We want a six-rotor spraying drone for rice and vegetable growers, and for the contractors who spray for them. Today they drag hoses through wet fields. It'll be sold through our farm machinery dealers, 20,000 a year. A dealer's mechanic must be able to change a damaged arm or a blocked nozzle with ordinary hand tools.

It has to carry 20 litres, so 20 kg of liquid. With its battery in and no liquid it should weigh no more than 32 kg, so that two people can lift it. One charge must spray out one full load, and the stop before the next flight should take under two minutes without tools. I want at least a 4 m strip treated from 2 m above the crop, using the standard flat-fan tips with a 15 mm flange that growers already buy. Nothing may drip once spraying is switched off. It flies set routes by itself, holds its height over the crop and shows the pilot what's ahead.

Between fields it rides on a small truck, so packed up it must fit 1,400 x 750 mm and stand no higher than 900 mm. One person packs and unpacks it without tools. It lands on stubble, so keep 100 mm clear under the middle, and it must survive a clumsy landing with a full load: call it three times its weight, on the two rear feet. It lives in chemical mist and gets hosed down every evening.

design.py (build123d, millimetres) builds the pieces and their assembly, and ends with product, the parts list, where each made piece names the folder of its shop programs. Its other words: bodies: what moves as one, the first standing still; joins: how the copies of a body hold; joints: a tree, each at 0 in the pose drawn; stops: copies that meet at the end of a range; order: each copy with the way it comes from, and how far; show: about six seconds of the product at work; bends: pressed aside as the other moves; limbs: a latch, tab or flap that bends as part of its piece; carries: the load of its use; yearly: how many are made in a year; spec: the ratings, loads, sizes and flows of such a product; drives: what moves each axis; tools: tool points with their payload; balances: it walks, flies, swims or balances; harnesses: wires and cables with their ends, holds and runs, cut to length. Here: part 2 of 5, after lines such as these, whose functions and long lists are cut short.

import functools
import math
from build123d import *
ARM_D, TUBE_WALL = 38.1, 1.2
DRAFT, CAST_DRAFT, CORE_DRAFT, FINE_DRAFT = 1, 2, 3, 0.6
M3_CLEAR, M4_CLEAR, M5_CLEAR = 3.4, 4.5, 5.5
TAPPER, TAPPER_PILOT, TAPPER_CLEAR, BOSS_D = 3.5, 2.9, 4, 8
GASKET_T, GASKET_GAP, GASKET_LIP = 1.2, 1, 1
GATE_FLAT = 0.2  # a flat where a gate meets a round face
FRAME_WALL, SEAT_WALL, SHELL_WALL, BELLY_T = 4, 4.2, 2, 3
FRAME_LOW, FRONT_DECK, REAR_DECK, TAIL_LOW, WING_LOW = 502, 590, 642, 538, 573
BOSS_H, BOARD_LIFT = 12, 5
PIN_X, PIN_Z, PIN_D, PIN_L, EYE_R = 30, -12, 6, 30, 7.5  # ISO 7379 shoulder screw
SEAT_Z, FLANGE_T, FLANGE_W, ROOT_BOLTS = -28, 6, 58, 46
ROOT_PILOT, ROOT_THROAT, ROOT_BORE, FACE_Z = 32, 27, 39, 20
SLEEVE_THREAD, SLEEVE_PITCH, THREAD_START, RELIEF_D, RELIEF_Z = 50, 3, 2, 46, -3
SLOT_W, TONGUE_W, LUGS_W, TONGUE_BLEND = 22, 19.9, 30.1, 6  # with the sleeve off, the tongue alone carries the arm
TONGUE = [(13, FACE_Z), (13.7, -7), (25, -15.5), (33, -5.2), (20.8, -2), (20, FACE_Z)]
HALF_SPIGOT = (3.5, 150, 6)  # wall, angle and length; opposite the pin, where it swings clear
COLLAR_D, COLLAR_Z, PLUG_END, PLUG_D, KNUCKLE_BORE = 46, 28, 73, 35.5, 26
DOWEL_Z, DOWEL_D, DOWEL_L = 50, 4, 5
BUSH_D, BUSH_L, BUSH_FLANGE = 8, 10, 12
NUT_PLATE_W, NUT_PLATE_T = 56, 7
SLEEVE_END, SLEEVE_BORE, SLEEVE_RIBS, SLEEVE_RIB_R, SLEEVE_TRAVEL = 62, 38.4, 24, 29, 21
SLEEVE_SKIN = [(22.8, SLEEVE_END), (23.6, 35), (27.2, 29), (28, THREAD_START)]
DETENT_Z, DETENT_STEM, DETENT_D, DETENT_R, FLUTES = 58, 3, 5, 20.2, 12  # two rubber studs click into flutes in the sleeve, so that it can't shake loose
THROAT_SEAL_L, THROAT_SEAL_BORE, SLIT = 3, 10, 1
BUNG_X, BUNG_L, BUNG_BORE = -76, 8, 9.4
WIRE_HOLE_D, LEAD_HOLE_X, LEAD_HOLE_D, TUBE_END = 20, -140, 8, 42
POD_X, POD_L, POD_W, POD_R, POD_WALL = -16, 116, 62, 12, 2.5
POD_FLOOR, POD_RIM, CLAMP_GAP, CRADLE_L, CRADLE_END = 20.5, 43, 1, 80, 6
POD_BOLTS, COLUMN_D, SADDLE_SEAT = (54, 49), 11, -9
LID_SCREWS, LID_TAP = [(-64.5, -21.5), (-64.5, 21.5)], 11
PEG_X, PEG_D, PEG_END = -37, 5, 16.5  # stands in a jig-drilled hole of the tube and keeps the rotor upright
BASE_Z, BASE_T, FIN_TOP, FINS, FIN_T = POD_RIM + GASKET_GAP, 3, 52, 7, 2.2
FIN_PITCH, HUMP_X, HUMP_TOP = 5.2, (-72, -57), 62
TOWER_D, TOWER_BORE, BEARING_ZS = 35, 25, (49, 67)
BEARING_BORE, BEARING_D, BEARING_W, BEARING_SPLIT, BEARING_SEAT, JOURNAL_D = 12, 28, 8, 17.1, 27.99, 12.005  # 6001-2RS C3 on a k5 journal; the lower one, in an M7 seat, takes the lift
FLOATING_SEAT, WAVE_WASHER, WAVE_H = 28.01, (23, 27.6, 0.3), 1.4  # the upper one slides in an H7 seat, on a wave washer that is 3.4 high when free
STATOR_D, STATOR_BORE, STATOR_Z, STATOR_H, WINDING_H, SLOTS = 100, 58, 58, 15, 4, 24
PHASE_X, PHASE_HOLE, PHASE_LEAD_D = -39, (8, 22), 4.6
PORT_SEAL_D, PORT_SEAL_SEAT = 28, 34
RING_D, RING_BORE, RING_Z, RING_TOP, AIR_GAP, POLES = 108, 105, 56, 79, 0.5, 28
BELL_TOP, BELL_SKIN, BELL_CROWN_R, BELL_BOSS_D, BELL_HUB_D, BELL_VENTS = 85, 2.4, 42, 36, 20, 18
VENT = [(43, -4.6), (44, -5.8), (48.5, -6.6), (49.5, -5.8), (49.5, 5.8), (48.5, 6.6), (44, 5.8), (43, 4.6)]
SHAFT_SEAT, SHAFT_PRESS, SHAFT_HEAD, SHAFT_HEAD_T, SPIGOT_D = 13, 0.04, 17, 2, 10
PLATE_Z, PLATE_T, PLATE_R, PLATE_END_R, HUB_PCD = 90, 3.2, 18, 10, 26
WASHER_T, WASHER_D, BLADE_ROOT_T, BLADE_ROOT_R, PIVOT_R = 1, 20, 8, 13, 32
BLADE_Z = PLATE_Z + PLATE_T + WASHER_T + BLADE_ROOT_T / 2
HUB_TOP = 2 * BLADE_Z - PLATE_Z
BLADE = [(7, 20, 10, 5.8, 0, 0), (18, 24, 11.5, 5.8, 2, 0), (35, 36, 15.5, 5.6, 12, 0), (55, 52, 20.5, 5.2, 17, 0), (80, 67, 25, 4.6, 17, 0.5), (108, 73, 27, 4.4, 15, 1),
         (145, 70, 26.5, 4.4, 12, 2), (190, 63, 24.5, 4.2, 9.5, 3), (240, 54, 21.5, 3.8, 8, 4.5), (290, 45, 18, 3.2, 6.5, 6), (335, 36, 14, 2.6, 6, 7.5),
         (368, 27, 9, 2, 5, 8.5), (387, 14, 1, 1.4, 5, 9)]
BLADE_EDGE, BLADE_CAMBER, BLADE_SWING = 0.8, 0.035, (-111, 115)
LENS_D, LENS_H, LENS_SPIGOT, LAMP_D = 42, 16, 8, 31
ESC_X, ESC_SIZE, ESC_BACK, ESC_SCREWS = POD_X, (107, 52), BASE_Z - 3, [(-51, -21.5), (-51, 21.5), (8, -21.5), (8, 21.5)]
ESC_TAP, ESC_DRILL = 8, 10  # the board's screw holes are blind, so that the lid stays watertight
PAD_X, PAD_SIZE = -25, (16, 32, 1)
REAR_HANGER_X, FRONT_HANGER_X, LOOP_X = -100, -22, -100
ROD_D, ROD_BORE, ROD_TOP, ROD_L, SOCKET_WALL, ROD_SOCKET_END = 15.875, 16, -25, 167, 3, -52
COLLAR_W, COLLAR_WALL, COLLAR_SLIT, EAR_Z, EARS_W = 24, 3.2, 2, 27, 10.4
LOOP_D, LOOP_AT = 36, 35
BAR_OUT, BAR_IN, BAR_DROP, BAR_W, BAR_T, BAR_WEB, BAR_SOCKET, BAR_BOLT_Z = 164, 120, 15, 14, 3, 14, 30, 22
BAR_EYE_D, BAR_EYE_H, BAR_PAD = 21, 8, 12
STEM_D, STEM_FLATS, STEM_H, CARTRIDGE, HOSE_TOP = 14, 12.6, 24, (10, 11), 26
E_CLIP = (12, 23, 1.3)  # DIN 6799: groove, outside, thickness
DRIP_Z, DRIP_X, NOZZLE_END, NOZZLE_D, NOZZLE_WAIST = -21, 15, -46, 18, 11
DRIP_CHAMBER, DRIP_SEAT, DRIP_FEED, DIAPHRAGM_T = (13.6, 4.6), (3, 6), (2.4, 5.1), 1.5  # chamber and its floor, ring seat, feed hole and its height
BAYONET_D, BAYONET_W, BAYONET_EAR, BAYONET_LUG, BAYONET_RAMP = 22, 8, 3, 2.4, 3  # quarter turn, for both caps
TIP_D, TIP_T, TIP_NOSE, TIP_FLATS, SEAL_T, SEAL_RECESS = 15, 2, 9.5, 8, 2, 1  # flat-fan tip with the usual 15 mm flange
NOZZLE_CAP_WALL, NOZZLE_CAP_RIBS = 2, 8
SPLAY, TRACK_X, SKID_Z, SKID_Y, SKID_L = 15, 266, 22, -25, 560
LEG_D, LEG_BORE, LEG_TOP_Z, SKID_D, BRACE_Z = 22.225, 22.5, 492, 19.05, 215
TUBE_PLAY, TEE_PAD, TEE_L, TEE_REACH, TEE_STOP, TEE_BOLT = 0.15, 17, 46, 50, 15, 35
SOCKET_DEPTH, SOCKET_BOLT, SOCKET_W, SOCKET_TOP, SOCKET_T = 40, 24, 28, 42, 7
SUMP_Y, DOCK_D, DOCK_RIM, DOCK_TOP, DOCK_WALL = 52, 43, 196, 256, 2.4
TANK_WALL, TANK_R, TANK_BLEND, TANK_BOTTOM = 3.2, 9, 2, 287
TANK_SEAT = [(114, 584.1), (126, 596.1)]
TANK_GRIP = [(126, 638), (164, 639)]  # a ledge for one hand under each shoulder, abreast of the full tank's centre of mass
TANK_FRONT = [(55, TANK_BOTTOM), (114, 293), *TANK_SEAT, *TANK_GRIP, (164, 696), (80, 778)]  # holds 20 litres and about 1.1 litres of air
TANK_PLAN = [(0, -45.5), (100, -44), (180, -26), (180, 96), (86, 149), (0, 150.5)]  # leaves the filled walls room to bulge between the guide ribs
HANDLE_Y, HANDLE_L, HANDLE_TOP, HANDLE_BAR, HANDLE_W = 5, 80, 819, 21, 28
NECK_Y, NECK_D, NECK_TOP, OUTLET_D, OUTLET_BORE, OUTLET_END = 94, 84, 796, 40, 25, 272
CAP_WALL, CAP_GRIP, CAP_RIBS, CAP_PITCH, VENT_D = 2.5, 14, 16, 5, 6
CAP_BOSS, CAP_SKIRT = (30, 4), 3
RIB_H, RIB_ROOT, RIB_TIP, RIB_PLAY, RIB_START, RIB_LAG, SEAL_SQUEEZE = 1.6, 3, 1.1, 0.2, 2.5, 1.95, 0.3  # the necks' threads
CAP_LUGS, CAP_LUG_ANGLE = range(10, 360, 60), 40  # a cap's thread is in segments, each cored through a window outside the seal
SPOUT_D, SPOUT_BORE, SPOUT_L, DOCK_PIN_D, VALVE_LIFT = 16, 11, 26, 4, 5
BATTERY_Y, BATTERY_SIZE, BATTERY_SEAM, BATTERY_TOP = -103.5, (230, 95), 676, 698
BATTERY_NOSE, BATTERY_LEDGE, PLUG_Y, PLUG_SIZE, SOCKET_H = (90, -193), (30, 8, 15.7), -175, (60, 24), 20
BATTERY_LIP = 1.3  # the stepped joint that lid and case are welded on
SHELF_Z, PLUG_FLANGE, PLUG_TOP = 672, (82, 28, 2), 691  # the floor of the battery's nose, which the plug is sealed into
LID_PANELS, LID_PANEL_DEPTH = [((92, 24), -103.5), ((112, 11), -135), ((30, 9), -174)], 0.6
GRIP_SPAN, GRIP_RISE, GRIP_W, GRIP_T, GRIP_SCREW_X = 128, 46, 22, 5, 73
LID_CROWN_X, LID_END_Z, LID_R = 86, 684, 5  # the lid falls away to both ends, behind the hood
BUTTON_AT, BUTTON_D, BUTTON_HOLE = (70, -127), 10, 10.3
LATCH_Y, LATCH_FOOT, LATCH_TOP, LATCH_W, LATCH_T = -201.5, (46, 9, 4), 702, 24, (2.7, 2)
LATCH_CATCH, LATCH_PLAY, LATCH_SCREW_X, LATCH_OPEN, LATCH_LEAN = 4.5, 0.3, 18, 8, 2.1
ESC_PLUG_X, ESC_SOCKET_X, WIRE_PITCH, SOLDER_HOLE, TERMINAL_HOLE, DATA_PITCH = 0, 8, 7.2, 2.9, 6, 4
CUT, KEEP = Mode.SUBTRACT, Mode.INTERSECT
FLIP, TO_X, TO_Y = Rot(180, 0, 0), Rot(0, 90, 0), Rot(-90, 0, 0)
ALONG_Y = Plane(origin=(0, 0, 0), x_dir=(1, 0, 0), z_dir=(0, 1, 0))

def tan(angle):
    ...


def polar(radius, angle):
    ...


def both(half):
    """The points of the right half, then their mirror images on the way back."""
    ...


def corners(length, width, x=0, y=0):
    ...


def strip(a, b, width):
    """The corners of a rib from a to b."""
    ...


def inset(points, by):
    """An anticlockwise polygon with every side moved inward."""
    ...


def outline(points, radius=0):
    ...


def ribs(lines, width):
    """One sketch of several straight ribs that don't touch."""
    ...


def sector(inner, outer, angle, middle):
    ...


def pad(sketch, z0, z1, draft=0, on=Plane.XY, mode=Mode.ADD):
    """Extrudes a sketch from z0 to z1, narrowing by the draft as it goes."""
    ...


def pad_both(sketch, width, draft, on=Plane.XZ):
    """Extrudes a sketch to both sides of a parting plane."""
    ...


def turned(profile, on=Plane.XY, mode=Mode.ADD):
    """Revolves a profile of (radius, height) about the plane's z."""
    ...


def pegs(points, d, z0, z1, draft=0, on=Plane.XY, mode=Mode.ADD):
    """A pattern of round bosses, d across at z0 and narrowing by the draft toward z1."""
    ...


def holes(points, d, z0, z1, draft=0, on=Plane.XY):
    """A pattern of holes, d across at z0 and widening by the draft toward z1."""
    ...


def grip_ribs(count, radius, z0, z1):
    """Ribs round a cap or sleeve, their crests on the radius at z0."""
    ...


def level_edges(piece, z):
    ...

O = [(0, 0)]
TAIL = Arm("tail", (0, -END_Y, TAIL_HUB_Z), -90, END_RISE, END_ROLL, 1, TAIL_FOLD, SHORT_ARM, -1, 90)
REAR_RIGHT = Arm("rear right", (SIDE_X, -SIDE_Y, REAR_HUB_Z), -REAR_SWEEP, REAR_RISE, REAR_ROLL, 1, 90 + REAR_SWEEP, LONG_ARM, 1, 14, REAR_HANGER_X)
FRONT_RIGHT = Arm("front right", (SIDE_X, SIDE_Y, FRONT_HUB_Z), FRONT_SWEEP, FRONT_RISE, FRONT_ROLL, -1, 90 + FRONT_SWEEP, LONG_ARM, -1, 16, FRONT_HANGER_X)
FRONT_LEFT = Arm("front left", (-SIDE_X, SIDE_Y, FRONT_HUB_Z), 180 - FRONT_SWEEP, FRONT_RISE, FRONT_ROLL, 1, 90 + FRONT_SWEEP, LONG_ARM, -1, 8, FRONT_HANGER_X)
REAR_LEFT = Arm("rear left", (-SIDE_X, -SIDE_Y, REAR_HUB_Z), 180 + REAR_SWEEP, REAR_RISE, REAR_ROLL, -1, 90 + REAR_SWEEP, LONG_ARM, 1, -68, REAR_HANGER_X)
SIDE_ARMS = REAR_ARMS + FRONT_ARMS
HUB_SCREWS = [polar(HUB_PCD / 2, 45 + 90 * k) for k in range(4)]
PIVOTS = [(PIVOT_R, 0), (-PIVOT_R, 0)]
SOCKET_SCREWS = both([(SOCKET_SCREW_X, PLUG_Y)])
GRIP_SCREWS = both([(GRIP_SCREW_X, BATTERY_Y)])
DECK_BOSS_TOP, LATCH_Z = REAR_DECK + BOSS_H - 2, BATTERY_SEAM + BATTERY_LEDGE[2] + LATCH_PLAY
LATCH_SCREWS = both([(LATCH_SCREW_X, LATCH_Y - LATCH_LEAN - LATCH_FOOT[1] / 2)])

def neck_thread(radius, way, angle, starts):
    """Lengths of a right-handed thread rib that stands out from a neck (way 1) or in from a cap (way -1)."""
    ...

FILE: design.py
@functools.cache
def tank_skin(wall=0.0, past=0.0):
    """The tank's outside, or with a wall its inside; past lengthens the filler neck."""
    with BuildPart() as handle:
        with BuildSketch(Plane.YZ):
            with Locations((HANDLE_Y, HANDLE_TOP - HANDLE_L / 2)):
                RectangleRounded(HANDLE_L - 2 * wall, HANDLE_L - 2 * wall, HANDLE_BAR - wall)
                RectangleRounded(HANDLE_L - 2 * (HANDLE_BAR - wall), HANDLE_L - 2 * (HANDLE_BAR - wall), 5 + wall, mode=CUT)
        extrude(amount=HANDLE_W / 2 - wall, both=True)
        fillet(handle.edges().filter_by(Axis.X, reverse=True), HANDLE_BAR / 2 - 0.5 - wall)
    with BuildPart() as skin:
        with BuildSketch(Plane.XZ):
            Polygon(*inset(both(TANK_FRONT), TANK_R), align=None)
            fillet([v for v in vertices() if any(math.dist((abs(v.X), v.Y), nook) < 1.5 * TANK_R for nook in (TANK_SEAT[0], TANK_GRIP[0]))], TANK_R + 3 * TANK_BLEND)
        extrude(amount=200, both=True)
        pad(outline(inset(both(TANK_PLAN), TANK_R)), OUTLET_END, HANDLE_TOP, mode=KEEP)
        offset(amount=TANK_R - wall, kind=Kind.ARC)
        add(handle.part)
        pegs([(0, NECK_Y)], NECK_D - 2 * wall, NECK_TOP - 40, NECK_TOP + past)
        pegs([(0, SUMP_Y)], OUTLET_D - 2 * wall, OUTLET_END + 30, OUTLET_END + wall)
        ends = [face for face in skin.faces().filter_by(Plane.XY) if face.inner_wires()]
        fillet([edge for face in ends for wire in face.inner_wires() for edge in wire.edges()], TANK_BLEND + wall)
        if not wall:
            for d, mouth in ((NECK_D, Pos(0, NECK_Y, NECK_TOP) * FLIP), (OUTLET_D, Pos(0, SUMP_Y, OUTLET_END))):
                for half_turn in neck_thread(d / 2, 1, 180, (0, 180, 360)):
                    add(mouth * Pos(0, 0, RIB_START) * half_turn)
    return skin.part


def make_tank():
    with BuildPart() as tank:
        add(tank_skin())
        add(tank_skin(TANK_WALL, 1), mode=CUT)
        holes([(0, SUMP_Y)], OUTLET_BORE, OUTLET_END, OUTLET_END + TANK_WALL + 1)
    return tank.part


def screw_cap(thread, depth, wall, ribs, skirt):
    """A ribbed cap that opens upward, its floor's inside on z = 0."""
    with BuildPart() as cap:
        pegs(O, thread + 2 * skirt + 0.4, depth, -wall, DRAFT)
        fillet(cap.edges().group_by(Axis.Z)[0], wall * 0.6)
        grip_ribs(ribs, thread / 2 + skirt + 1.5, depth, -0.5)
        turned([(0, 0), (thread / 2, 0), (thread / 2 + depth * tan(DRAFT), depth - 0.6), (thread / 2 + 0.7, depth), (0, depth)], mode=CUT)
    return cap.part


def cap_windows(neck, seal):
    """The outline of each window in a cap's floor, and the height of the thread above it."""
    crest, middles = neck / 2 + RIB_PLAY, [start + CAP_LUG_ANGLE / 2 for start in CAP_LUGS]
    return [(sector(crest - 0.05, crest + RIB_H + 0.2, CAP_LUG_ANGLE + 2, middle), seal + RIB_START + RIB_LAG + CAP_PITCH * middle / 360) for middle in middles]


def neck_cap(neck, ribs, seal):
    bore = neck + 2 * (RIB_H + RIB_PLAY)
    add(screw_cap(bore - 0.3, CAP_GRIP, CAP_WALL, ribs, CAP_SKIRT))
    for plan, z in cap_windows(neck, seal):
        pad(plan, z, -CAP_WALL, -CORE_DRAFT, mode=CUT)
    add([Pos(0, 0, seal + RIB_START + RIB_LAG) * lug for lug in neck_thread(bore / 2, -1, CAP_LUG_ANGLE, CAP_LUGS)])


def make_filler_cap():
    with BuildPart() as cap:
        neck_cap(NECK_D, CAP_RIBS, SEAL_T - SEAL_SQUEEZE)
        pegs(O, CAP_BOSS[0], -CAP_WALL, -CAP_WALL - CAP_BOSS[1], CORE_DRAFT)
        holes(O, CAP_BOSS[0] - 2 * SHELL_WALL, -CAP_WALL, -CAP_WALL - CAP_BOSS[1], CORE_DRAFT)
        holes(O, VENT_D, -CAP_WALL, 0)
    return cap.part


def make_outlet_cap():
    with BuildPart() as cap:
        neck_cap(OUTLET_D, CAP_RIBS // 2, SEAL_T)
        pegs(O, SPOUT_D, -CAP_WALL, -CAP_WALL - SPOUT_L, FINE_DRAFT)
        chamfer(cap.edges().group_by(Axis.Z)[0], 1.2)
        holes(O, SPOUT_BORE, -CAP_WALL - SPOUT_L, 0, FINE_DRAFT)
    return cap.part


# ======== Battery ========
BATTERY_PLAN = corners(*BATTERY_SIZE, 0, BATTERY_Y)
LID_PLAN = both([(BATTERY_NOSE[0] / 2, BATTERY_NOSE[1]), (BATTERY_NOSE[0] / 2, BATTERY_PLAN[0][1]), *BATTERY_PLAN[:2]])
BATTERY_FLOOR = FRAME_LOW + FRAME_WALL


def seam(by=0.0):
    """The outline of case and lid where they meet, moved inward."""
    with BuildSketch() as sketch:
        add(outline(LID_PLAN, 9))
        if by:
            offset(amount=-by)
    return sketch.sketch


def make_battery_case():
    rim = BATTERY_SEAM + BATTERY_LIP
    with BuildPart() as case:
        pad(outline(BATTERY_PLAN, 9), BATTERY_SEAM, BATTERY_FLOOR, FINE_DRAFT)
        fillet(case.edges().group_by(Axis.Z)[0], 3)
        pad(seam(), BATTERY_SEAM, SHELF_Z - CAP_WALL, CORE_DRAFT)
        pad(seam(BATTERY_LIP), BATTERY_SEAM, rim, CORE_DRAFT)
        pad(outline(inset(BATTERY_PLAN, CAP_WALL), 9 - CAP_WALL), rim, BATTERY_FLOOR + CAP_WALL, FINE_DRAFT, mode=CUT)
        fillet(level_edges(case, BATTERY_FLOOR + CAP_WALL), CAP_WALL / 2)
        pad(seam(CAP_WALL + 0.05), rim, SHELF_Z, CORE_DRAFT, mode=CUT)
        pegs(SOCKET_SCREWS, BOSS_D - 1, SHELF_Z - 1, SHELF_Z - BOSS_H - 2, DRAFT)
        holes(SOCKET_SCREWS, TAPPER_PILOT, SHELF_Z - BOSS_H, SHELF_Z, FINE_DRAFT)
        pad(outline(inset(corners(*PLUG_SIZE, 0, PLUG_Y), -0.2), 2), SHELF_Z, SHELF_Z - CAP_WALL, -CORE_DRAFT, mode=CUT)
    return case.part


def lid_skin(wall=0.0):
    """The lid's outer body; with a wall, the room inside it."""
    end = BATTERY_SIZE[0] / 2
    with BuildPart() as skin:
        pad(seam(wall), BATTERY_SEAM, BATTERY_TOP + 1, CORE_DRAFT)
        crown = both([(2 * end, REAR_DECK - end), (2 * end, LID_END_Z - (BATTERY_TOP - LID_END_Z) * end / (end - LID_CROWN_X)), (LID_CROWN_X, BATTERY_TOP)])
        pad(outline(inset(crown, wall), 3 * LID_R - wall), 0, 2 * end, on=Plane.XZ, mode=KEEP)
        fillet([edge for edge in skin.edges().filter_by(Axis.Y, reverse=True) if min(v.Z for v in edge.vertices()) > BATTERY_SEAM + 1], LID_R - wall)
    return skin.part


def make_battery_lid():
    roof, (wide, out, high) = BATTERY_TOP - CAP_WALL, BATTERY_LEDGE
    with BuildPart() as lid:
        pad(outline(corners(wide, 2 * out, 0, BATTERY_NOSE[1]), 3), BATTERY_SEAM, BATTERY_SEAM + high, FINE_DRAFT)
        pad(outline(corners(wide - 2 * CAP_WALL, out - CAP_WALL - 0.6, 0, BATTERY_NOSE[1] - (out - CAP_WALL) / 2), 1.5), BATTERY_SEAM, BATTERY_SEAM + high - CAP_WALL, DRAFT, mode=CUT)
        add(lid_skin())
        add(lid_skin(CAP_WALL), mode=CUT)
        pad(seam(BATTERY_LIP - 0.05), BATTERY_SEAM, BATTERY_SEAM + BATTERY_LIP, CORE_DRAFT, mode=CUT)
        for size, y in LID_PANELS:
            pad(outline(corners(*size, 0, y), 3), BATTERY_TOP, BATTERY_TOP - LID_PANEL_DEPTH, 20, mode=CUT)
        pegs(GRIP_SCREWS, BOSS_D - 1, roof + 1, roof - BOSS_H, DRAFT)
        holes(GRIP_SCREWS, TAPPER_PILOT, BATTERY_TOP - BOSS_H, BATTERY_TOP, FINE_DRAFT)
        holes([BUTTON_AT], BUTTON_HOLE, roof, BATTERY_TOP)
    return lid.part


def make_battery_handle():
    end, foot = GRIP_SCREW_X + 8, GRIP_SPAN / 2
    with BuildPart() as handle:
        with BuildSketch(Plane.XZ):
            with BuildLine():
                ThreePointArc((-foot + 3, 0), (0, GRIP_RISE - GRIP_T), (foot - 3, 0))
                Polyline((foot - 3, 0), (end, 0), (end, GRIP_T), (foot, GRIP_T))
                ThreePointArc((foot, GRIP_T), (0, GRIP_RISE), (-foot, GRIP_T))
                Polyline((-foot, GRIP_T), (-end, GRIP_T), (-end, 0), (-foot + 3, 0))
            make_face()
        extrude(amount=GRIP_W / 2, both=True)
        pad(outline(corners(2 * end - 1, GRIP_W - 1), 5), 0, GRIP_RISE + 1, DRAFT, mode=KEEP)
        holes(both([(GRIP_SCREW_X, 0)]), TAPPER_CLEAR, 0, GRIP_T, DRAFT)
    return handle.part


LATCH_FRONT = [(LATCH_Y - LATCH_LEAN, DECK_BOSS_TOP), (LATCH_Y, LATCH_Z), (LATCH_Y + LATCH_CATCH, LATCH_Z)]


def make_battery_latch():
    """A sprung hook. The battery's ledge pushes it aside on the way in, and it snaps over once the blades are home; a thumb frees it with about 20 N."""
    root = DECK_BOSS_TOP + LATCH_FOOT[2]
    back = LATCH_Y - LATCH_LEAN - LATCH_T[0]
    with BuildPart() as latch:
        pad(outline([*LATCH_FRONT, (LATCH_Y + LATCH_CATCH - 0.1, LATCH_Z + 1), (LATCH_Y - 0.2, LATCH_TOP), (LATCH_Y + 0.3 - LATCH_T[1], LATCH_TOP), (LATCH_Y - LATCH_T[1], LATCH_Z),
                     (back, root + 2), (back - 0.5, root + 0.5), (back - 2, root), (back - 2, DECK_BOSS_TOP)]), -LATCH_W, LATCH_W, on=Plane.YZ)
        pad(outline(corners(LATCH_W, LATCH_W, 0, LATCH_Y)), DECK_BOSS_TOP, LATCH_TOP, FINE_DRAFT, mode=KEEP)
        pad(outline(corners(*LATCH_FOOT[:2], 0, LATCH_SCREWS[0][1]), 4), DECK_BOSS_TOP, root, DRAFT)
        holes(LATCH_SCREWS, TAPPER_CLEAR, DECK_BOSS_TOP, root, DRAFT)
    return latch.part


# ======== Arm hinge ========
ROOT_HOLES = corners(ROOT_BOLTS, ROOT_BOLTS)
FLANGE_TOP = SEAT_Z + FLANGE_T
EYE_CORE = [(0, -SLOT_W / 2), (BUSH_D / 2 - 1.2, -SLOT_W / 2), (BUSH_D / 2 - 0.5, SLOT_W / 2), (0, SLOT_W / 2)]


def make_hinge_root(machined=True):
    r = SLEEVE_THREAD / 2
    with BuildPart() as lugs:
        with BuildSketch(Plane.XZ):
            Polygon((12, SEAT_Z), (PIN_X + EYE_R + 0.6, SEAT_Z), (PIN_X + EYE_R, PIN_Z), (PIN_X, PIN_Z + EYE_R), (12, PIN_Z + EYE_R), align=None)
            with Locations((PIN_X, PIN_Z)):
                Circle(EYE_R)
        extrude(amount=LUGS_W, both=True)
        pad(outline(corners(4 * PIN_X, LUGS_W + 0.5)), SEAT_Z, 0, 1.5, mode=KEEP)
    with BuildPart() as root:
        pad(outline(corners(FLANGE_W, FLANGE_W), 6), SEAT_Z, FLANGE_TOP, CAST_DRAFT)
        pegs(O, SLEEVE_THREAD + 0.8, FACE_Z + 0.5, FLANGE_TOP, -DRAFT)
        pegs(O, ROOT_PILOT - 0.2, SEAT_Z, SEAT_Z - 3, CORE_DRAFT)
        add(lugs.part)
        turned([(0, SEAT_Z - 3), (ROOT_THROAT / 2 + 0.5, SEAT_Z - 3), (ROOT_THROAT / 2, SEAT_Z), (ROOT_THROAT / 2 + 0.5, FLANGE_TOP - 2), (ROOT_BORE / 2 - 0.6, FLANGE_TOP),
                (ROOT_BORE / 2 + 0.6, FACE_Z + 1), (0, FACE_Z + 1)], mode=CUT)
        holes(ROOT_HOLES, M5_CLEAR, SEAT_Z, FLANGE_TOP, CORE_DRAFT)
        if machined:
            turned([(0, FACE_Z), (r - 2, FACE_Z), (r, FACE_Z - 2), (r, THREAD_START), (RELIEF_D / 2, THREAD_START), (RELIEF_D / 2, RELIEF_Z), (r + 3, RELIEF_Z),
                    (r + 3, FACE_Z + 1), (0, FACE_Z + 1)], mode=CUT)
            pad(outline(corners(2 * PIN_X, SLOT_W, PIN_X)), FLANGE_TOP, FACE_Z, mode=CUT)
            holes([(PIN_X, PIN_Z)], PIN_D + 0.02, -LUGS_W, LUGS_W, on=Plane.XZ)
        else:
            pad(outline(corners(2 * PIN_X, SLOT_W - 3, PIN_X)), FLANGE_TOP + 0.4, FACE_Z + 1, -1.5, mode=CUT)
    return root.part


def make_nut_plate(machined=True):
    with BuildPart() as plate:
        pad(outline(corners(NUT_PLATE_W, NUT_PLATE_W), 5), 0, 3, CORE_DRAFT)
        pegs(O, ROOT_PILOT + 7, 3, NUT_PLATE_T, CORE_DRAFT)
        for a, b in zip(ROOT_HOLES[:2], ROOT_HOLES[2:]):
            pad(outline(strip(a, b, 4)), 3, NUT_PLATE_T, CORE_DRAFT)
        pegs(ROOT_HOLES, 9.6, 3, NUT_PLATE_T + 1, CORE_DRAFT)
        holes(O, ROOT_PILOT, 0, NUT_PLATE_T, 2 * CORE_DRAFT)
        holes(ROOT_HOLES, *((5, 0, NUT_PLATE_T + 1) if machined else (3, 0, NUT_PLATE_T + 1, CORE_DRAFT)))
    return plate.part


def make_arm_knuckle(machined=True):
    r, flat = PLUG_D / 2, TONGUE[-1][0]
    with BuildPart() as tongue:
        with BuildSketch(Plane.XZ):
            Polygon(*TONGUE, align=None)
            fillet(vertices().sort_by_distance((*TONGUE[-2], 0))[0], TONGUE_BLEND)
            with Locations((PIN_X, PIN_Z)):
                Circle(EYE_R)
        extrude(amount=TONGUE_W / 2 if machined else TONGUE_W, both=True)
        if not machined:
            pad(outline(corners(4 * PIN_X, SLOT_W)), FACE_Z, SEAT_Z, DRAFT, mode=KEEP)
    with BuildPart() as knuckle:
        pegs(O, COLLAR_D, FACE_Z, COLLAR_Z, 1.5)
        split(bisect_by=Plane((flat, 0, FACE_Z), z_dir=(1, 0, tan(CAST_DRAFT))), keep=Keep.BOTTOM)
        split(bisect_by=Plane((GATE_FLAT - COLLAR_D / 2, 0, FACE_Z), z_dir=(1, 0, -tan(FINE_DRAFT))))
        if machined:
            turned([(0, COLLAR_Z), (r, COLLAR_Z), (r, PLUG_END - 1), (r - 1, PLUG_END), (0, PLUG_END)])
        else:
            turned([(0, COLLAR_Z), (r + 1, COLLAR_Z), (r + 0.3, PLUG_END - 1.3), (r - 1, PLUG_END), (0, PLUG_END)])
        turned([(0, FACE_Z), (TONGUE[0][0] - 0.5, FACE_Z), (TONGUE[0][0] - 0.3, FACE_Z + 3), (KNUCKLE_BORE / 2, FACE_Z + 6), (KNUCKLE_BORE / 2 + 2, PLUG_END), (0, PLUG_END)], mode=CUT)
        add(tongue.part)
        mouth = ROOT_BORE / 2 + 0.5
        pad(sector(mouth - HALF_SPIGOT[0], mouth, HALF_SPIGOT[1], 180), FACE_Z, FACE_Z - HALF_SPIGOT[2], CAST_DRAFT)
        if machined:
            holes([(PIN_X, PIN_Z)], BUSH_D, -SLOT_W, SLOT_W, on=Plane.XZ)
            holes([(0, DOWEL_Z)], DOWEL_D - 0.02, -r, r, on=Plane.XZ)
            holes([(0, DETENT_Z)], DETENT_STEM, -r, r, on=Plane.XZ)
        else:
            turned(EYE_CORE, ALONG_Y.shift_origin((PIN_X, 0, PIN_Z)), CUT)
    return knuckle.part


def make_locking_sleeve(threaded=True):
    with BuildPart() as sleeve:
        turned([*SLEEVE_SKIN, (SLEEVE_THREAD / 2 + 0.5, THREAD_START), (COLLAR_D / 2 + 0.5, THREAD_START + 2), (COLLAR_D / 2 + 0.25, COLLAR_Z - 0.4),
                (COLLAR_D / 2 - 0.15, COLLAR_Z), (SLEEVE_BORE / 2, COLLAR_Z), (SLEEVE_BORE / 2 + 0.4, SLEEVE_END)])
        holes([polar(DETENT_R - 3.1, k * 360 / FLUTES) for k in range(FLUTES)], 5.6, COLLAR_Z, SLEEVE_END, FINE_DRAFT)
        if threaded:
            holes(O, SLEEVE_THREAD, THREAD_START, FACE_Z + 1)
        grip_ribs(SLEEVE_RIBS, SLEEVE_RIB_R, THREAD_START, SLEEVE_SKIN[2][1] - 0.5)
    return sleeve.part


def tube(d, length, cross_holes, hole_d):
    """A tube along z with holes right across it, along y."""
    with BuildPart() as piece:
        with BuildSketch():
            Circle(d / 2)
            Circle(d / 2 - TUBE_WALL, mode=CUT)
        extrude(amount=length)
        holes([(0, z) for z in cross_holes], hole_d, -d, d, on=Plane.XZ)
    return piece.part


def arm_ports(arm):
    """Holes through one wall of an arm tube: place along it, way out, diameter. They are turned against the slant of the hinge, so each side arm has its own tube."""
    motor, up = arm.length - COLLAR_Z, Vector(polar(1, 90 + arm.side * arm.roll))
    return [(motor, up, WIRE_HOLE_D), (motor + PEG_X, up, PEG_D)] + [(motor + LEAD_HOLE_X, -up, LEAD_HOLE_D)] * (arm in SIDE_ARMS)


def arm_tube(arm):
    with BuildPart() as piece:
        add(tube(ARM_D, arm.length + TUBE_END - COLLAR_Z, [DOWEL_Z - COLLAR_Z], DOWEL_D + 0.1))
        holes([(0, DETENT_Z - COLLAR_Z)], DETENT_D + 0.2, -ARM_D, ARM_D, on=Plane.XZ)
        for z, way, d in arm_ports(arm):
            holes(O, d, 0, ARM_D, on=Plane((0, 0, z), z_dir=way))
    return piece.part


def make_long_arm_tube_rear_right():
    return arm_tube(REAR_RIGHT)


def make_long_arm_tube_front_right():
    return arm_tube(FRONT_RIGHT)


def make_long_arm_tube_front_left():
    return arm_tube(FRONT_LEFT)


def make_long_arm_tube_rear_left():
    return arm_tube(REAR_LEFT)


def make_short_arm_tube():
    return arm_tube(TAIL)


def make_cable_bung():
    """Grips the harness in the tube and keeps spray out of the motor controller. It is slit to go round the finished harness; the tube squeezes the slit shut."""
    # silicone sealant, not drawn, closes the gaps between the wires here and in the phase grommet
    r, end = ARM_D / 2 - TUBE_WALL + 0.25, BUNG_L / 2
    with BuildPart() as bung:
        turned([(BUNG_BORE / 2, 0), (BUNG_BORE / 2 + 0.6, -end), (r - 0.8, -end), (r, 0), (r - 0.8, end), (BUNG_BORE / 2 + 0.6, end)])
        for way in (1, -1):
            pad(outline(corners(ARM_D, SLIT, -ARM_D / 2)), 0, way * end, -DRAFT, mode=CUT)
    return bung.part


def make_throat_seal():
    """A slit diaphragm in the hinge root, which the harness slides through: what comes in at the tongue's slot stays out of the body."""
    r, bore = ROOT_THROAT / 2 + 0.4, THROAT_SEAL_BORE / 2
    with BuildPart() as seal:
        turned([(bore, 0), (r + 0.5, 0), (r, THROAT_SEAL_L), (r - 2, THROAT_SEAL_L), (r - 2.5, 1.2), (bore + 0.2, 1.2)])
        pad(outline(corners(ROOT_PILOT, SLIT, -ROOT_PILOT / 2)), 0, THROAT_SEAL_L, -DRAFT, mode=CUT)
    return seal.part

# ======== Motor pod ========
POD_PLAN, POD_HOLES = corners(POD_L, POD_W, POD_X), corners(*POD_BOLTS)
BASE_TOP, TOWER_TOP, STATOR_TOP = BASE_Z + BASE_T, BEARING_ZS[1] + BEARING_W, STATOR_Z + STATOR_H


def make_controller_housing(machined=True):
    floor = POD_FLOOR + POD_WALL
    width = POD_W - 2 * (POD_RIM - POD_FLOOR) * tan(CAST_DRAFT) - 0.6
    with BuildPart() as housing:
        pad(outline(POD_PLAN, POD_R), POD_RIM, POD_FLOOR, CAST_DRAFT)
        pad(outline(inset(POD_PLAN, POD_WALL), POD_R - POD_WALL), POD_RIM, floor, CAST_DRAFT, mode=CUT)
        fillet(housing.edges().filter_by_position(Axis.Z, floor - 0.01, floor + 0.01), 1.5)
        # the lip that the motor base is drawn down on; the gasket lies inside it
        pad(outline(POD_PLAN, POD_R), POD_RIM, BASE_Z, CORE_DRAFT)
        pad(outline(inset(POD_PLAN, GASKET_LIP), POD_R - GASKET_LIP), POD_RIM, BASE_Z, -CORE_DRAFT, mode=CUT)
        # the cradle that sits on the tube
        pad(outline(corners(CRADLE_L, width), POD_R - 1), POD_FLOOR, CLAMP_GAP, DRAFT)
        pad(outline(corners(CRADLE_L - 2 * CRADLE_END, width - 2 * POD_WALL - 2), 4), POD_FLOOR, CLAMP_GAP, -CAST_DRAFT, mode=CUT)
        pegs(POD_HOLES, COLUMN_D - 1, POD_FLOOR + 1, CLAMP_GAP, 1.5)
        pegs(POD_HOLES, COLUMN_D - 0.5, POD_FLOOR + 1, POD_RIM, CAST_DRAFT)
        pegs(LID_SCREWS, 7.6, POD_FLOOR + 1, POD_RIM, CAST_DRAFT)
        holes(O, ARM_D, -CRADLE_L, CRADLE_L, on=Plane.YZ)
        pegs([(PEG_X, 0)], PEG_D, POD_FLOOR, PEG_END, 1.5)
        holes(O, WIRE_HOLE_D + 2, POD_FLOOR, floor, 2 * CORE_DRAFT)
        for end in (POD_RIM, CLAMP_GAP):
            holes(POD_HOLES, M4_CLEAR, POD_FLOOR, end, CAST_DRAFT)
        holes(LID_SCREWS, *((3, POD_RIM - LID_TAP, POD_RIM) if machined else (1.8, POD_RIM - 2, POD_RIM, 8)))
    return housing.part


def make_port_seal():
    """A saddle between tube and housing, round the wires' way up."""
    r = WIRE_HOLE_D / 2
    with BuildPart() as seal:
        turned([(r - 0.5, r), (PORT_SEAL_D / 2, r), (PORT_SEAL_D / 2, POD_FLOOR), (r + 0.9, POD_FLOOR), (r + 0.9, POD_FLOOR + POD_WALL), (r - 0.5, POD_FLOOR + POD_WALL)])
        holes([(0, (ARM_D - PORT_SEAL_SEAT) / 2 - SEAL_SQUEEZE)], PORT_SEAL_SEAT, -PORT_SEAL_D, PORT_SEAL_D, on=Plane.YZ)
    return seal.part


def make_phase_grommet():
    """Closes the slot in the motor base round the stator's three leads."""
    wide, long = PHASE_HOLE
    with BuildPart() as grommet:
        pad(outline(corners(wide + 0.6, long + 0.6), 3.8), 0, BASE_T)
        for z in (-1, BASE_T):
            pad(outline(corners(wide + 1.8, long + 1.8), 4.4), z, z + 1)
        holes([(0, k * WIRE_PITCH) for k in (-1, 0, 1)], PHASE_LEAD_D, -1, BASE_T + 1)
    return grommet.part


def make_housing_gasket():
    with BuildPart() as gasket:
        with BuildSketch():
            add(outline(POD_PLAN, POD_R))
            add(outline(inset(POD_PLAN, 3.8), POD_R - 3.8), mode=CUT)
            with Locations(*LID_SCREWS):
                Circle(COLUMN_D / 2 + 1)
            with Locations(*POD_HOLES, *LID_SCREWS):
                Circle(COLUMN_D / 2)
                Circle(M4_CLEAR / 2, mode=CUT)
            add(outline(inset(POD_PLAN, GASKET_LIP + 0.1), POD_R - GASKET_LIP - 0.1), mode=KEEP)
        extrude(amount=GASKET_T)
    return gasket.part


def make_motor_saddle(socket=False, machined=True):
    with BuildPart() as saddle:
        pegs(O, ARM_D + 2 * SOCKET_WALL, -CRADLE_L, CRADLE_L, on=Plane.YZ)
        pad(outline(corners(2 * CRADLE_L, 2 * POD_W)), -CLAMP_GAP, -CLAMP_GAP - 3.5)
        pad(outline(corners(CRADLE_L - 0.6, POD_W - 2.8), POD_R - 1), -CLAMP_GAP, -ARM_D, CAST_DRAFT, mode=KEEP)
        pegs(POD_HOLES, COLUMN_D - 1.5, -CLAMP_GAP - 1, SADDLE_SEAT, CAST_DRAFT)
        for y in (-6, 6):
            pad(outline(corners(60, 3, 0, y), 1), -ARM_D / 2, -ARM_D / 2 - 8, CAST_DRAFT)  # guard ribs
        if socket:
            pegs([(FRONT_HANGER_X, 0)], ROD_D + 2 * SOCKET_WALL + 2, -ARM_D / 2 + 4, ROD_SOCKET_END, 1.2)
            holes([(FRONT_HANGER_X, 0)], ROD_BORE - (0 if machined else 1.9), ROD_TOP, ROD_SOCKET_END, 0 if machined else 1.5)
        holes(O, ARM_D, -CRADLE_L, CRADLE_L, on=Plane.YZ)
        holes(POD_HOLES, M4_CLEAR, SADDLE_SEAT, -CLAMP_GAP, CORE_DRAFT)
    return saddle.part


def make_hanger_saddle(machined=True):
    return make_motor_saddle(True, machined)


def make_motor_base(machined=True):
    """Lid and heat sink of the controller, carrier of the stator, and bearing tower."""
    seat, bore, slip = STATOR_BORE / 2, BEARING_SEAT / 2, FLOATING_SEAT / 2
    lower, upper = BEARING_ZS[0] + BEARING_W, BEARING_ZS[1] - WAVE_H
    with BuildPart() as base:
        pad(outline(POD_PLAN, POD_R), BASE_Z, BASE_TOP, CORE_DRAFT)
        rows = [(k - FINS // 2) * FIN_PITCH for k in range(FINS)]
        pad(ribs([((HUMP_X[0], y), (HUMP_X[1], y)) for y in rows], FIN_T + 0.6), BASE_TOP, HUMP_TOP, CAST_DRAFT)
        pad(ribs([((x0, y), (x1, y)) for y in rows for x0, x1 in ((HUMP_X[1] - 2, PHASE_X - 6), (24, POD_X + POD_L / 2 - 2))], FIN_T), BASE_TOP, FIN_TOP, CORE_DRAFT)
        turned([(0, BASE_TOP), (seat + 1.6, BASE_TOP), (seat + 1.3, STATOR_Z + 0.4), (seat + 0.7, STATOR_Z + 0.4), (seat + 0.3, STATOR_TOP), (0, STATOR_TOP)])
        holes(O, STATOR_BORE - 6, BASE_TOP, STATOR_TOP, CAST_DRAFT)
        pegs(O, TOWER_D, BASE_TOP, TOWER_TOP, CAST_DRAFT)
        for angle in (30, 90, 150):
            pad(outline(strip(polar(seat - 1.5, angle), polar(1.5 - seat, angle), 3.2)), BASE_TOP, STATOR_TOP - 6, CAST_DRAFT)
        pegs(POD_HOLES, 9, BASE_TOP, FIN_TOP + 0.5, CORE_DRAFT)
        pegs(ESC_SCREWS, 7.4, BASE_TOP, FIN_TOP + 0.5, CORE_DRAFT)
        pegs(ESC_SCREWS, 6.4, BASE_Z, ESC_BACK, CORE_DRAFT)
        pad(outline(corners(PAD_SIZE[0] + 1, PAD_SIZE[1] + 1, PAD_X), 2), BASE_Z, ESC_BACK + 0.8 * PAD_SIZE[2], CORE_DRAFT)
        pad(outline(corners(*PHASE_HOLE, PHASE_X), 3.5), BASE_Z, BASE_TOP, -CORE_DRAFT, mode=CUT)
        holes(LID_SCREWS, M3_CLEAR, BASE_Z, BASE_TOP, CORE_DRAFT)
        if machined:
            turned([(seat, STATOR_Z), (seat + 3, STATOR_Z), (seat + 3, STATOR_TOP), (seat - 0.5, STATOR_TOP), (seat, STATOR_TOP - 0.5)], mode=CUT)
            turned([(0, BASE_Z), (bore + 0.4, BASE_Z), (bore, BASE_Z + 0.4), (bore, lower), (TOWER_BORE / 2, lower), (TOWER_BORE / 2, upper), (slip, upper),
                    (slip, TOWER_TOP - 0.4), (bore + 0.4, TOWER_TOP), (0, TOWER_TOP)], mode=CUT)
            holes(POD_HOLES, 4, BASE_Z, FIN_TOP + 1)
            holes(ESC_SCREWS, 3, ESC_BACK, ESC_BACK + ESC_DRILL)
        else:
            turned([(0, BASE_Z), (bore - 0.2, BASE_Z), (bore - 0.8, lower - 0.4), (TOWER_BORE / 2 - 0.8, lower - 0.4), (TOWER_BORE / 2 - 0.2, upper + 0.4),
                    (bore - 0.7, upper + 0.4), (bore - 0.2, TOWER_TOP), (0, TOWER_TOP)], mode=CUT)
    return base.part


def make_motor_bell(machined=True):
    r, spigot, boss, hub = RING_D / 2, RING_BORE / 2 - 0.03, BELL_BOSS_D / 2, BELL_HUB_D / 2
    under, stock = BELL_TOP - BELL_SKIN, 0 if machined else 0.4
    with BuildPart() as bell:
        turned([(0, PLATE_Z), (boss - 0.4, PLATE_Z), (boss, BELL_TOP), (BELL_CROWN_R, BELL_TOP), (r - 0.1, RING_TOP + 1.6), (r, RING_TOP - stock),
                (spigot + 1.5 * stock, RING_TOP - stock), (spigot + stock, TOWER_TOP + 0.4), (spigot + stock - 0.4, TOWER_TOP), (spigot - 2, TOWER_TOP), (spigot - 2.3, RING_TOP + 0.6),
                (BELL_CROWN_R, under), (boss - 2.4, under), (boss - 2.8, PLATE_Z - 3.5), (hub, PLATE_Z - 3.5), (hub - 0.6, TOWER_TOP + 2),
                (BEARING_SPLIT / 2 - 0.3, TOWER_TOP), (0, TOWER_TOP)])
        pegs(HUB_SCREWS, 7, PLATE_Z - 1, under - 1, CORE_DRAFT)
        vent = outline(VENT)
        with BuildSketch(mode=Mode.PRIVATE) as vents:
            with PolarLocations(0, BELL_VENTS, 180 / BELL_VENTS):
                add(vent)
        pad(vents.sketch, RING_TOP, BELL_TOP + 1, -4, mode=CUT)
        holes(O, SHAFT_HEAD + 0.4, PLATE_Z - SHAFT_HEAD_T, PLATE_Z, 2 * CORE_DRAFT)
        if machined:
            holes(O, SHAFT_SEAT, TOWER_TOP, PLATE_Z)
            holes(HUB_SCREWS, 3, under - 1, PLATE_Z)
        else:
            holes(O, SHAFT_SEAT - 2, PLATE_Z - SHAFT_HEAD_T, TOWER_TOP, CORE_DRAFT)
    return bell.part


SHAFT_FOOT, SHAFT_TAP = BEARING_ZS[0] + 0.3, 14
SHAFT = [(JOURNAL_D / 2 - 0.5, SHAFT_FOOT), (JOURNAL_D / 2, SHAFT_FOOT + 0.5), (JOURNAL_D / 2, TOWER_TOP + 0.5), ((SHAFT_SEAT + SHAFT_PRESS) / 2, TOWER_TOP + 2),
         ((SHAFT_SEAT + SHAFT_PRESS) / 2, PLATE_Z - SHAFT_HEAD_T), (SHAFT_HEAD / 2, PLATE_Z - SHAFT_HEAD_T), (SHAFT_HEAD / 2, PLATE_Z - 0.3), (SPIGOT_D / 2 - 0.03, PLATE_Z - 0.3),
         (SPIGOT_D / 2 - 0.03, HUB_TOP), (SPIGOT_D / 2 - 0.8, HUB_TOP + 0.8)]


def make_motor_shaft():
    with BuildPart() as shaft:
        turned([(0, SHAFT_FOOT), *SHAFT, (0, SHAFT[-1][1])])
        holes(O, 5, SHAFT_FOOT, SHAFT_FOOT + SHAFT_TAP)
    return shaft.part


def make_blade_plate(machined=True):
    top = BLADE_Z - PLATE_Z
    slant = math.degrees(math.acos((PLATE_R - PLATE_END_R) / PIVOT_R))
    (x0, y0), (x1, y1) = polar(PLATE_R, slant), polar(PLATE_END_R, slant)
    with BuildPart() as plate:
        with BuildSketch():
            Polygon(*both([(x0, -y0), (PIVOT_R + x1, -y1), (PIVOT_R + x1, y1), (x0, y0)]), align=None)
            Circle(PLATE_R)
            with Locations(*PIVOTS):
                Circle(PLATE_END_R)
        extrude(amount=PLATE_T, taper=CORE_DRAFT)
        pegs(HUB_SCREWS, 8, PLATE_T, top, CORE_DRAFT)
        holes(HUB_SCREWS, *((M3_CLEAR, 0, top) if machined else (2.2, 0, top, CAST_DRAFT)))
        for points, d in ((O, SPIGOT_D), (PIVOTS, PIN_D + 0.02)):
            holes(points, *((d, 0, PLATE_T) if machined else (d - 1.2, 0, PLATE_T, 4)))
    return plate.part


def blade_lines(row, hand):
    """Points on the upper face, the mean line and the lower face of one section, from the leading edge back."""
    x, chord, lead, thick, twist, rise = row
    lines = [], [], []
    for s in (0, 0.03, 0.1, 0.22, 0.38, 0.58, 0.8, 1):
        y = lead - s * chord
        mean = rise + y * tan(twist) + 4 * BLADE_CAMBER * min(twist / 5, 1) * chord * (s * (1 - s) - 0.2)
        half = BLADE_EDGE / 2 + (thick - BLADE_EDGE) * 1.48 * s ** 0.63 * (1 - s)
        for line, way in zip(lines, (1, 0, -1)):
            line.append(Vector(x, hand * y, mean + way * half))
    return lines


def blade_section(row, hand):
    upper, _, lower = blade_lines(row, hand)
    faces = [Edge.make_spline(line, parameters=[0, 0.06, 0.14, 0.26, 0.41, 0.6, 0.81, 1]) for line in (upper, lower)]
    return Face(Wire([faces[0], Edge.make_line(upper[-1], lower[-1]), faces[1], Edge.make_line(lower[0], upper[0])]))


def blade(hand):
    with BuildPart() as piece:
        loft([blade_section(row, hand) for row in BLADE])
        turned([(0, -BLADE_ROOT_T / 2), (BLADE_ROOT_R - 0.3, -BLADE_ROOT_T / 2), (BLADE_ROOT_R, 0), (BLADE_ROOT_R - 0.3, BLADE_ROOT_T / 2), (0, BLADE_ROOT_T / 2)],
               Plane.XY.rotated((0, 0, 180)))
        for way in (1, -1):
            holes([polar(8.6, 45 * k) for k in range(8)], 4.2, way * 1.2, way * BLADE_ROOT_T / 2)  # cored under the washers
        holes(O, PIN_D + 0.2, -BLADE_ROOT_T, BLADE_ROOT_T)
        split(bisect_by=Plane.YZ.offset(GATE_FLAT - BLADE_ROOT_R))
    return piece.part


def make_blade_ccw():
    return blade(1)


def make_blade_cw():
    with BuildPart() as piece:
        add(blade(1))
        mirror(about=Plane.XZ, mode=Mode.REPLACE)
    return piece.part


def make_lamp_lens():
    r, plug = LENS_D / 2, ARM_D / 2 - TUBE_WALL - 0.05
    with BuildPart() as lens:
        turned([(0, LENS_H), (r - 4, LENS_H), (r - 3, 2), (r - 0.1, 2), (r, 0), (plug, 0), (plug - 0.1, 0.6 - LENS_SPIGOT), (plug - 0.6, -LENS_SPIGOT), (0, -LENS_SPIGOT)])
        fillet(lens.edges().group_by(Axis.Z)[-1], 9)
        turned([(0, -LENS_SPIGOT), (LAMP_D / 2 + 0.3, -LENS_SPIGOT), (LAMP_D / 2 + 0.15, 0), (LAMP_D / 2 - 0.6, 0), (LAMP_D / 2 - 1, LENS_H - 2.4), (0, LENS_H - 2.4)], mode=CUT)
        fillet(lens.edges().filter_by(GeomType.CIRCLE).filter_by_position(Axis.Z, LENS_H - 2.41, LENS_H - 2.39), 6.6)
    return lens.part


# ======== Spray hangers ========
def arm_collar(extra):
    """A slit collar round the arm tube (along x), with a pinch bolt above it and something hanging below."""
    r, lean = ARM_D / 2 + COLLAR_WALL, COLLAR_W / 2 * tan(DRAFT)
    with BuildPart() as collar:
        turned([(0, -COLLAR_W / 2), (r - lean, -COLLAR_W / 2), (r, 0), (r - lean, COLLAR_W / 2), (0, COLLAR_W / 2)], Plane.YZ)
        pad_both(outline(corners(EARS_W, 14, 0, EAR_Z - 1)), 14, FINE_DRAFT, Plane.YZ)
        add(extra)
        for way in (1, -1):
            holes(O, ARM_D, 0, way * COLLAR_W, FINE_DRAFT, Plane.YZ)
            pad(outline(corners(COLLAR_SLIT, 24, 0, EAR_Z)), 0, way * COLLAR_W / 2, -FINE_DRAFT, Plane.YZ, CUT)
        holes([(0, EAR_Z)], M4_CLEAR, -EARS_W / 2, EARS_W / 2, on=Plane.XZ)
    return collar.part


def make_hanger_clamp():
    with BuildPart() as socket:
        pegs(O, ROD_D + 2 * SOCKET_WALL, -ARM_D / 2 + 3, ROD_SOCKET_END)
        holes(O, ROD_D + 0.1, ROD_TOP, ROD_SOCKET_END, 0.5)
        holes(O, ROD_D - 2.5, ROD_TOP + 2.5, ROD_TOP, CORE_DRAFT)
    return arm_collar(socket.part)


def make_strap_loop():
    """For transport, a strap (an accessory) ties the folded blades and arm to this loop."""
    with BuildPart() as loop:
        r = LOOP_D / 2
        turned([(r - 3.9, -4), (r - 0.1, -4), (r, 0), (r - 0.1, 4), (r - 3.9, 4), (r - 4, 0)], Plane.YZ.shift_origin((0, 0, -LOOP_AT)))
    return arm_collar(loop.part)


BAR_EYES = [(BAR_OUT, 0), (-BAR_IN, 0)]
BAR_LINE = [(-BAR_IN - BAR_EYE_D, -BAR_DROP), (-BAR_IN + 12, -BAR_DROP), (-24, 0), (24, 0), (BAR_OUT - 12, -BAR_DROP), (BAR_OUT + BAR_EYE_D, -BAR_DROP)]
NOZZLE_Z = -BAR_DROP - BAR_EYE_H


def flatted(d, flats, play=0.0):
    """Flats on stem and tip keep the nozzle's fan across the line of flight."""
    with BuildSketch() as sketch:
        Circle((d + play) / 2)
        Rectangle(2 * d, flats + play, mode=KEEP)
    return sketch.sketch


def make_spray_bar(drilled=True):
    top = [(-BAR_IN, -BAR_DROP), *BAR_LINE[1:-1], (BAR_OUT, -BAR_DROP)]
    with BuildPart() as web:
        pad(outline([(x, z - 1) for x, z in top] + [(BAR_OUT, NOZZLE_Z), (0, -BAR_T - BAR_WEB), (-BAR_IN, NOZZLE_Z)]), -BAR_W, BAR_W, on=Plane.XZ)
        pad(outline(corners(3 * BAR_OUT, BAR_T + 0.4)), 0, NOZZLE_Z, DRAFT, mode=KEEP)
    with BuildPart() as gussets:
        pad(outline([(-23, 0), (23, 0), (9, 16), (-9, 16)]), -BAR_W, BAR_W, on=Plane.XZ)
        pad(outline(corners(BAR_OUT, BAR_T)), 0, BAR_SOCKET, DRAFT, mode=KEEP)
    with BuildPart() as bar:
        pad(outline(top + [(x, z - BAR_T) for x, z in reversed(top)]), -BAR_W, BAR_W, on=Plane.XZ)
        pad(outline(corners(3 * BAR_OUT, BAR_W)), 0, NOZZLE_Z, DRAFT, mode=KEEP)
        add([web.part, gussets.part])
        for end in (BAR_SOCKET, -BAR_T):
            pegs(O, ROD_D + 2 * SOCKET_WALL + 1, 0, end, FINE_DRAFT)
        pad(outline(corners(8, 2 * BAR_PAD + 0.4)), 0, BAR_SOCKET - 2, FINE_DRAFT)
        pegs(BAR_EYES, BAR_EYE_D, -BAR_DROP, NOZZLE_Z, DRAFT)
        for eye in BAR_EYES:
            pad(Pos(eye) * flatted(STEM_D, STEM_FLATS, 0.2), -BAR_DROP, NOZZLE_Z, -FINE_DRAFT, mode=CUT)
        holes(O, ROD_D + 0.1, 0, BAR_SOCKET, 0.5)
        if drilled:
            holes([(0, BAR_BOLT_Z)], M3_CLEAR, -2 * BAR_PAD, 2 * BAR_PAD, on=Plane.XZ)
    return bar.part


def make_drop_rod():
    return tube(ROD_D, ROD_L, [BAR_BOLT_Z], M3_CLEAR)


# Inlet and outlet meet only across the ring seat, which the drip stop's diaphragm closes below 0.7 bar.
NOZZLE_INLET = [(0, DRIP_Z + 3.6), (2.2, DRIP_Z + 3.6), (3, STEM_H - CARTRIDGE[1]), (CARTRIDGE[0] / 2 - 0.02, STEM_H - CARTRIDGE[1]), (CARTRIDGE[0] / 2 - 0.02, STEM_H - 0.5),
                (CARTRIDGE[0] / 2 + 0.3, STEM_H), (0, STEM_H)]
NOZZLE_OUTLET = [(0, DRIP_Z + 1.8), (2.4, DRIP_Z + 1.8), (2.8, NOZZLE_END + 10), (5.3, NOZZLE_END + 6), (5.4, NOZZLE_END + SEAL_RECESS),
                 (TIP_D / 2 + 0.15, NOZZLE_END + SEAL_RECESS), (TIP_D / 2 + 0.2, NOZZLE_END), (0, NOZZLE_END)]
DRIP_CORE = [(0, 0), (DRIP_SEAT[0] / 2 - 0.15, 0), (DRIP_SEAT[0] / 2, DRIP_X), (DRIP_SEAT[1] / 2 - 0.5, DRIP_X), (DRIP_SEAT[1] / 2, DRIP_X - 0.5), (DRIP_SEAT[1] / 2 + 0.3, DRIP_CHAMBER[1]),
             (DRIP_CHAMBER[0] / 2 - 0.2, DRIP_CHAMBER[1]), (DRIP_CHAMBER[0] / 2, DRIP_X), (DRIP_CHAMBER[0] / 2, DRIP_X + 1), (0, DRIP_X + 1)]
DRIP_PORT = Plane.YZ.shift_origin((0, 0, DRIP_Z))


def bayonet_ears():
    """Behind a spigot's mouth on z = 0. Their backs rise to a ridge, which draws the cap onto its seal."""
    with BuildPart() as ears:
        pad_both(outline(corners(2 * BAYONET_D, BAYONET_EAR - 0.3, 0, -(BAYONET_EAR + 0.3) / 2)), BAYONET_W, BAYONET_RAMP)
        pegs(O, BAYONET_D, 0, -2 * BAYONET_EAR, mode=KEEP)
    return ears.part


def make_nozzle_body():
    r, stem, waist, groove = NOZZLE_D / 2, STEM_D / 2, NOZZLE_WAIST / 2, BAR_EYE_H + E_CLIP[2] + 0.05
    with BuildPart() as body:
        turned([(0, STEM_H), (stem - 0.5, STEM_H), (stem, STEM_H - 0.5), (stem, groove), (E_CLIP[0] / 2, groove), (E_CLIP[0] / 2, BAR_EYE_H), (stem, BAR_EYE_H), (stem, 0), (0, 0)])
        pad(outline(corners(2 * STEM_D, STEM_FLATS)), 0, STEM_H, mode=KEEP)
        turned([(0, 0), (r, 0), (r, -2), (waist, -5), (waist, NOZZLE_END + 11), (r, NOZZLE_END + 7), (r, NOZZLE_END), (0, NOZZLE_END)])
        turned([(0, -waist - 0.5), (3, -waist - 0.5), (r - 1, -1), (r, 2), (r, DRIP_X), (0, DRIP_X)], DRIP_PORT)
        add([DRIP_PORT.offset(DRIP_X) * (Rot(0, 0, 90) * bayonet_ears()), Pos(0, 0, NOZZLE_END) * FLIP * bayonet_ears()])
        turned(NOZZLE_INLET, mode=CUT)
        turned(NOZZLE_OUTLET, mode=CUT)
        turned(DRIP_CORE, DRIP_PORT, CUT)
        holes([(0, DRIP_FEED[1])], DRIP_FEED[0], 0, DRIP_CHAMBER[1], DRAFT, DRIP_PORT)
    return body.part


TIP_STACK, BAYONET_SKIRT = TIP_T + SEAL_T - SEAL_SQUEEZE - SEAL_RECESS, BAYONET_EAR + BAYONET_LUG + 1


def bayonet_windows(stack):
    return [(sector(NOZZLE_D / 2 + 0.15, BAYONET_D / 2 + 0.45, 54, middle), stack + BAYONET_EAR + 0.2) for middle in (0, 180)]


def bayonet_cap(stack):
    """A cap that holds a stack of that height on a spigot. Each of its two lugs has a shallow notch, into which the seal springs the ear's ridge."""
    ridge, fall = stack + BAYONET_EAR, BAYONET_W * tan(BAYONET_RAMP)
    with BuildPart() as catches:
        for middle in (0, 180):
            pad(sector(NOZZLE_D / 2 + 0.2, BAYONET_D / 2 + 1, 50, middle), ridge - fall, ridge + BAYONET_LUG, DRAFT)
        pad(outline(both([(BAYONET_W, 0), (BAYONET_W, ridge - fall), (0, ridge)])), -BAYONET_D, BAYONET_D, on=Plane.YZ, mode=CUT)
    with BuildPart() as cap:
        add(screw_cap(BAYONET_D + 0.3, stack + BAYONET_SKIRT, NOZZLE_CAP_WALL, NOZZLE_CAP_RIBS, NOZZLE_CAP_WALL))
        for plan, z in bayonet_windows(stack):
            pad(plan, z, -NOZZLE_CAP_WALL, -CORE_DRAFT, mode=CUT)
        add(catches.part)
    return cap.part


def make_nozzle_cap():
    with BuildPart() as cap:
        add(bayonet_cap(TIP_STACK))
        pegs(O, TIP_D, -NOZZLE_CAP_WALL, -NOZZLE_CAP_WALL - 5, 5)
        pad(flatted(TIP_NOSE, TIP_FLATS, 0.3), 0, -NOZZLE_CAP_WALL - 5, -CORE_DRAFT, mode=CUT)
    return cap.part


# ======== Landing gear ========
def branch_plane(angle):
    return Plane.XY.rotated((0, angle, 0))


def tee_bores():
    """The three core pins of a skid tee, each as its profile and plane."""
    m, b, lean = (SKID_D + TUBE_PLAY) / 2, (LEG_D + TUBE_PLAY) / 2, tan(0.5)
    half = [(0, 0), (m, 0), (m + lean * TEE_L / 2, TEE_L / 2 - 0.6), (m + 0.8, TEE_L / 2), (0, TEE_L / 2)]
    socket = [(0, 0), (min(b - 2.2, m - 1.2), 0), (b - 1.5, TEE_STOP), (b, TEE_STOP), (b + lean * (TEE_REACH - TEE_STOP), TEE_REACH - 0.6), (b + 0.9, TEE_REACH), (0, TEE_REACH)]
    return [(half, branch_plane(0)), (half, branch_plane(180)), (socket, branch_plane(90))]


def tee_bolts(angle):
    return [(0, 0), polar(TEE_BOLT, 90 - angle)]


def make_skid_tee():
    """A sleeve along z with a socket toward +x; a bolt along y crosses each."""
    with BuildPart() as piece:
        pegs(O, LEG_D + 2 * SOCKET_WALL - 1, -TEE_L / 2, TEE_L / 2)
        pegs(O, LEG_D + 2 * SOCKET_WALL - 1.4, 0, TEE_REACH, on=branch_plane(90))
        for way in (1, -1):
            pegs(tee_bolts(90), 10.5, way * 8, way * TEE_PAD, CORE_DRAFT, Plane.XZ)
        for profile, plane in tee_bores():
            turned(profile, plane, CUT)
        for way in (1, -1):
            holes(tee_bolts(90), M4_CLEAR, way * 8, way * TEE_PAD, FINE_DRAFT, Plane.XZ)
    return piece.part


def brace_troughs(past):
    return [([(0, -TEE_L / 2 - past), (LEG_D / 2, -TEE_L / 2 - past), (LEG_D / 2, TEE_L / 2 + past), (0, TEE_L / 2 + past)], Plane.XY),
            ([(0, 0), (SKID_D / 2, 0), (SKID_D / 2, TEE_REACH + past), (0, TEE_REACH + past)], branch_plane(90 - SPLAY))]


def make_brace_clamp_right():
    """Half a tee: two bolts draw it and its mirror image onto leg and brace."""
    reach, bolts = LEG_D / 2 + SOCKET_WALL + 2, tee_bolts(90 - SPLAY)
    low, high = strip((0, 0), polar(TEE_REACH - 0.2, SPLAY), 2 * reach)[1:3]
    with BuildPart() as half:
        pegs(O, LEG_D + 2 * SOCKET_WALL, -TEE_L / 2 - 1, TEE_L / 2 + 1)
        pegs(O, SKID_D + 2 * SOCKET_WALL, 0, TEE_REACH, on=branch_plane(90 - SPLAY))
        pegs(bolts, 10.5, 8, TEE_PAD, CORE_DRAFT, Plane.XZ)
        for profile, plane in brace_troughs(2):
            turned(profile, plane, CUT)
        pad(outline([(-reach, -TEE_L / 2), (reach, -TEE_L / 2), low, high, (reach, TEE_L / 2), (-reach, TEE_L / 2)]), CLAMP_GAP / 2, TEE_PAD + 1, DRAFT, Plane.XZ, KEEP)
        holes(bolts, M4_CLEAR, 8, TEE_PAD, FINE_DRAFT, Plane.XZ)
    return half.part


def make_brace_clamp_left():
    with BuildPart() as half:
        add(make_brace_clamp_right())
        mirror(about=Plane.XZ, mode=Mode.REPLACE)
    return half.part


LEG_CORE = [(0, 5.2), (1.5, 5.2), (LEG_BORE / 2 - 1.35, 0), (LEG_BORE / 2 - 0.3, -SOCKET_DEPTH), (0, -SOCKET_DEPTH)]
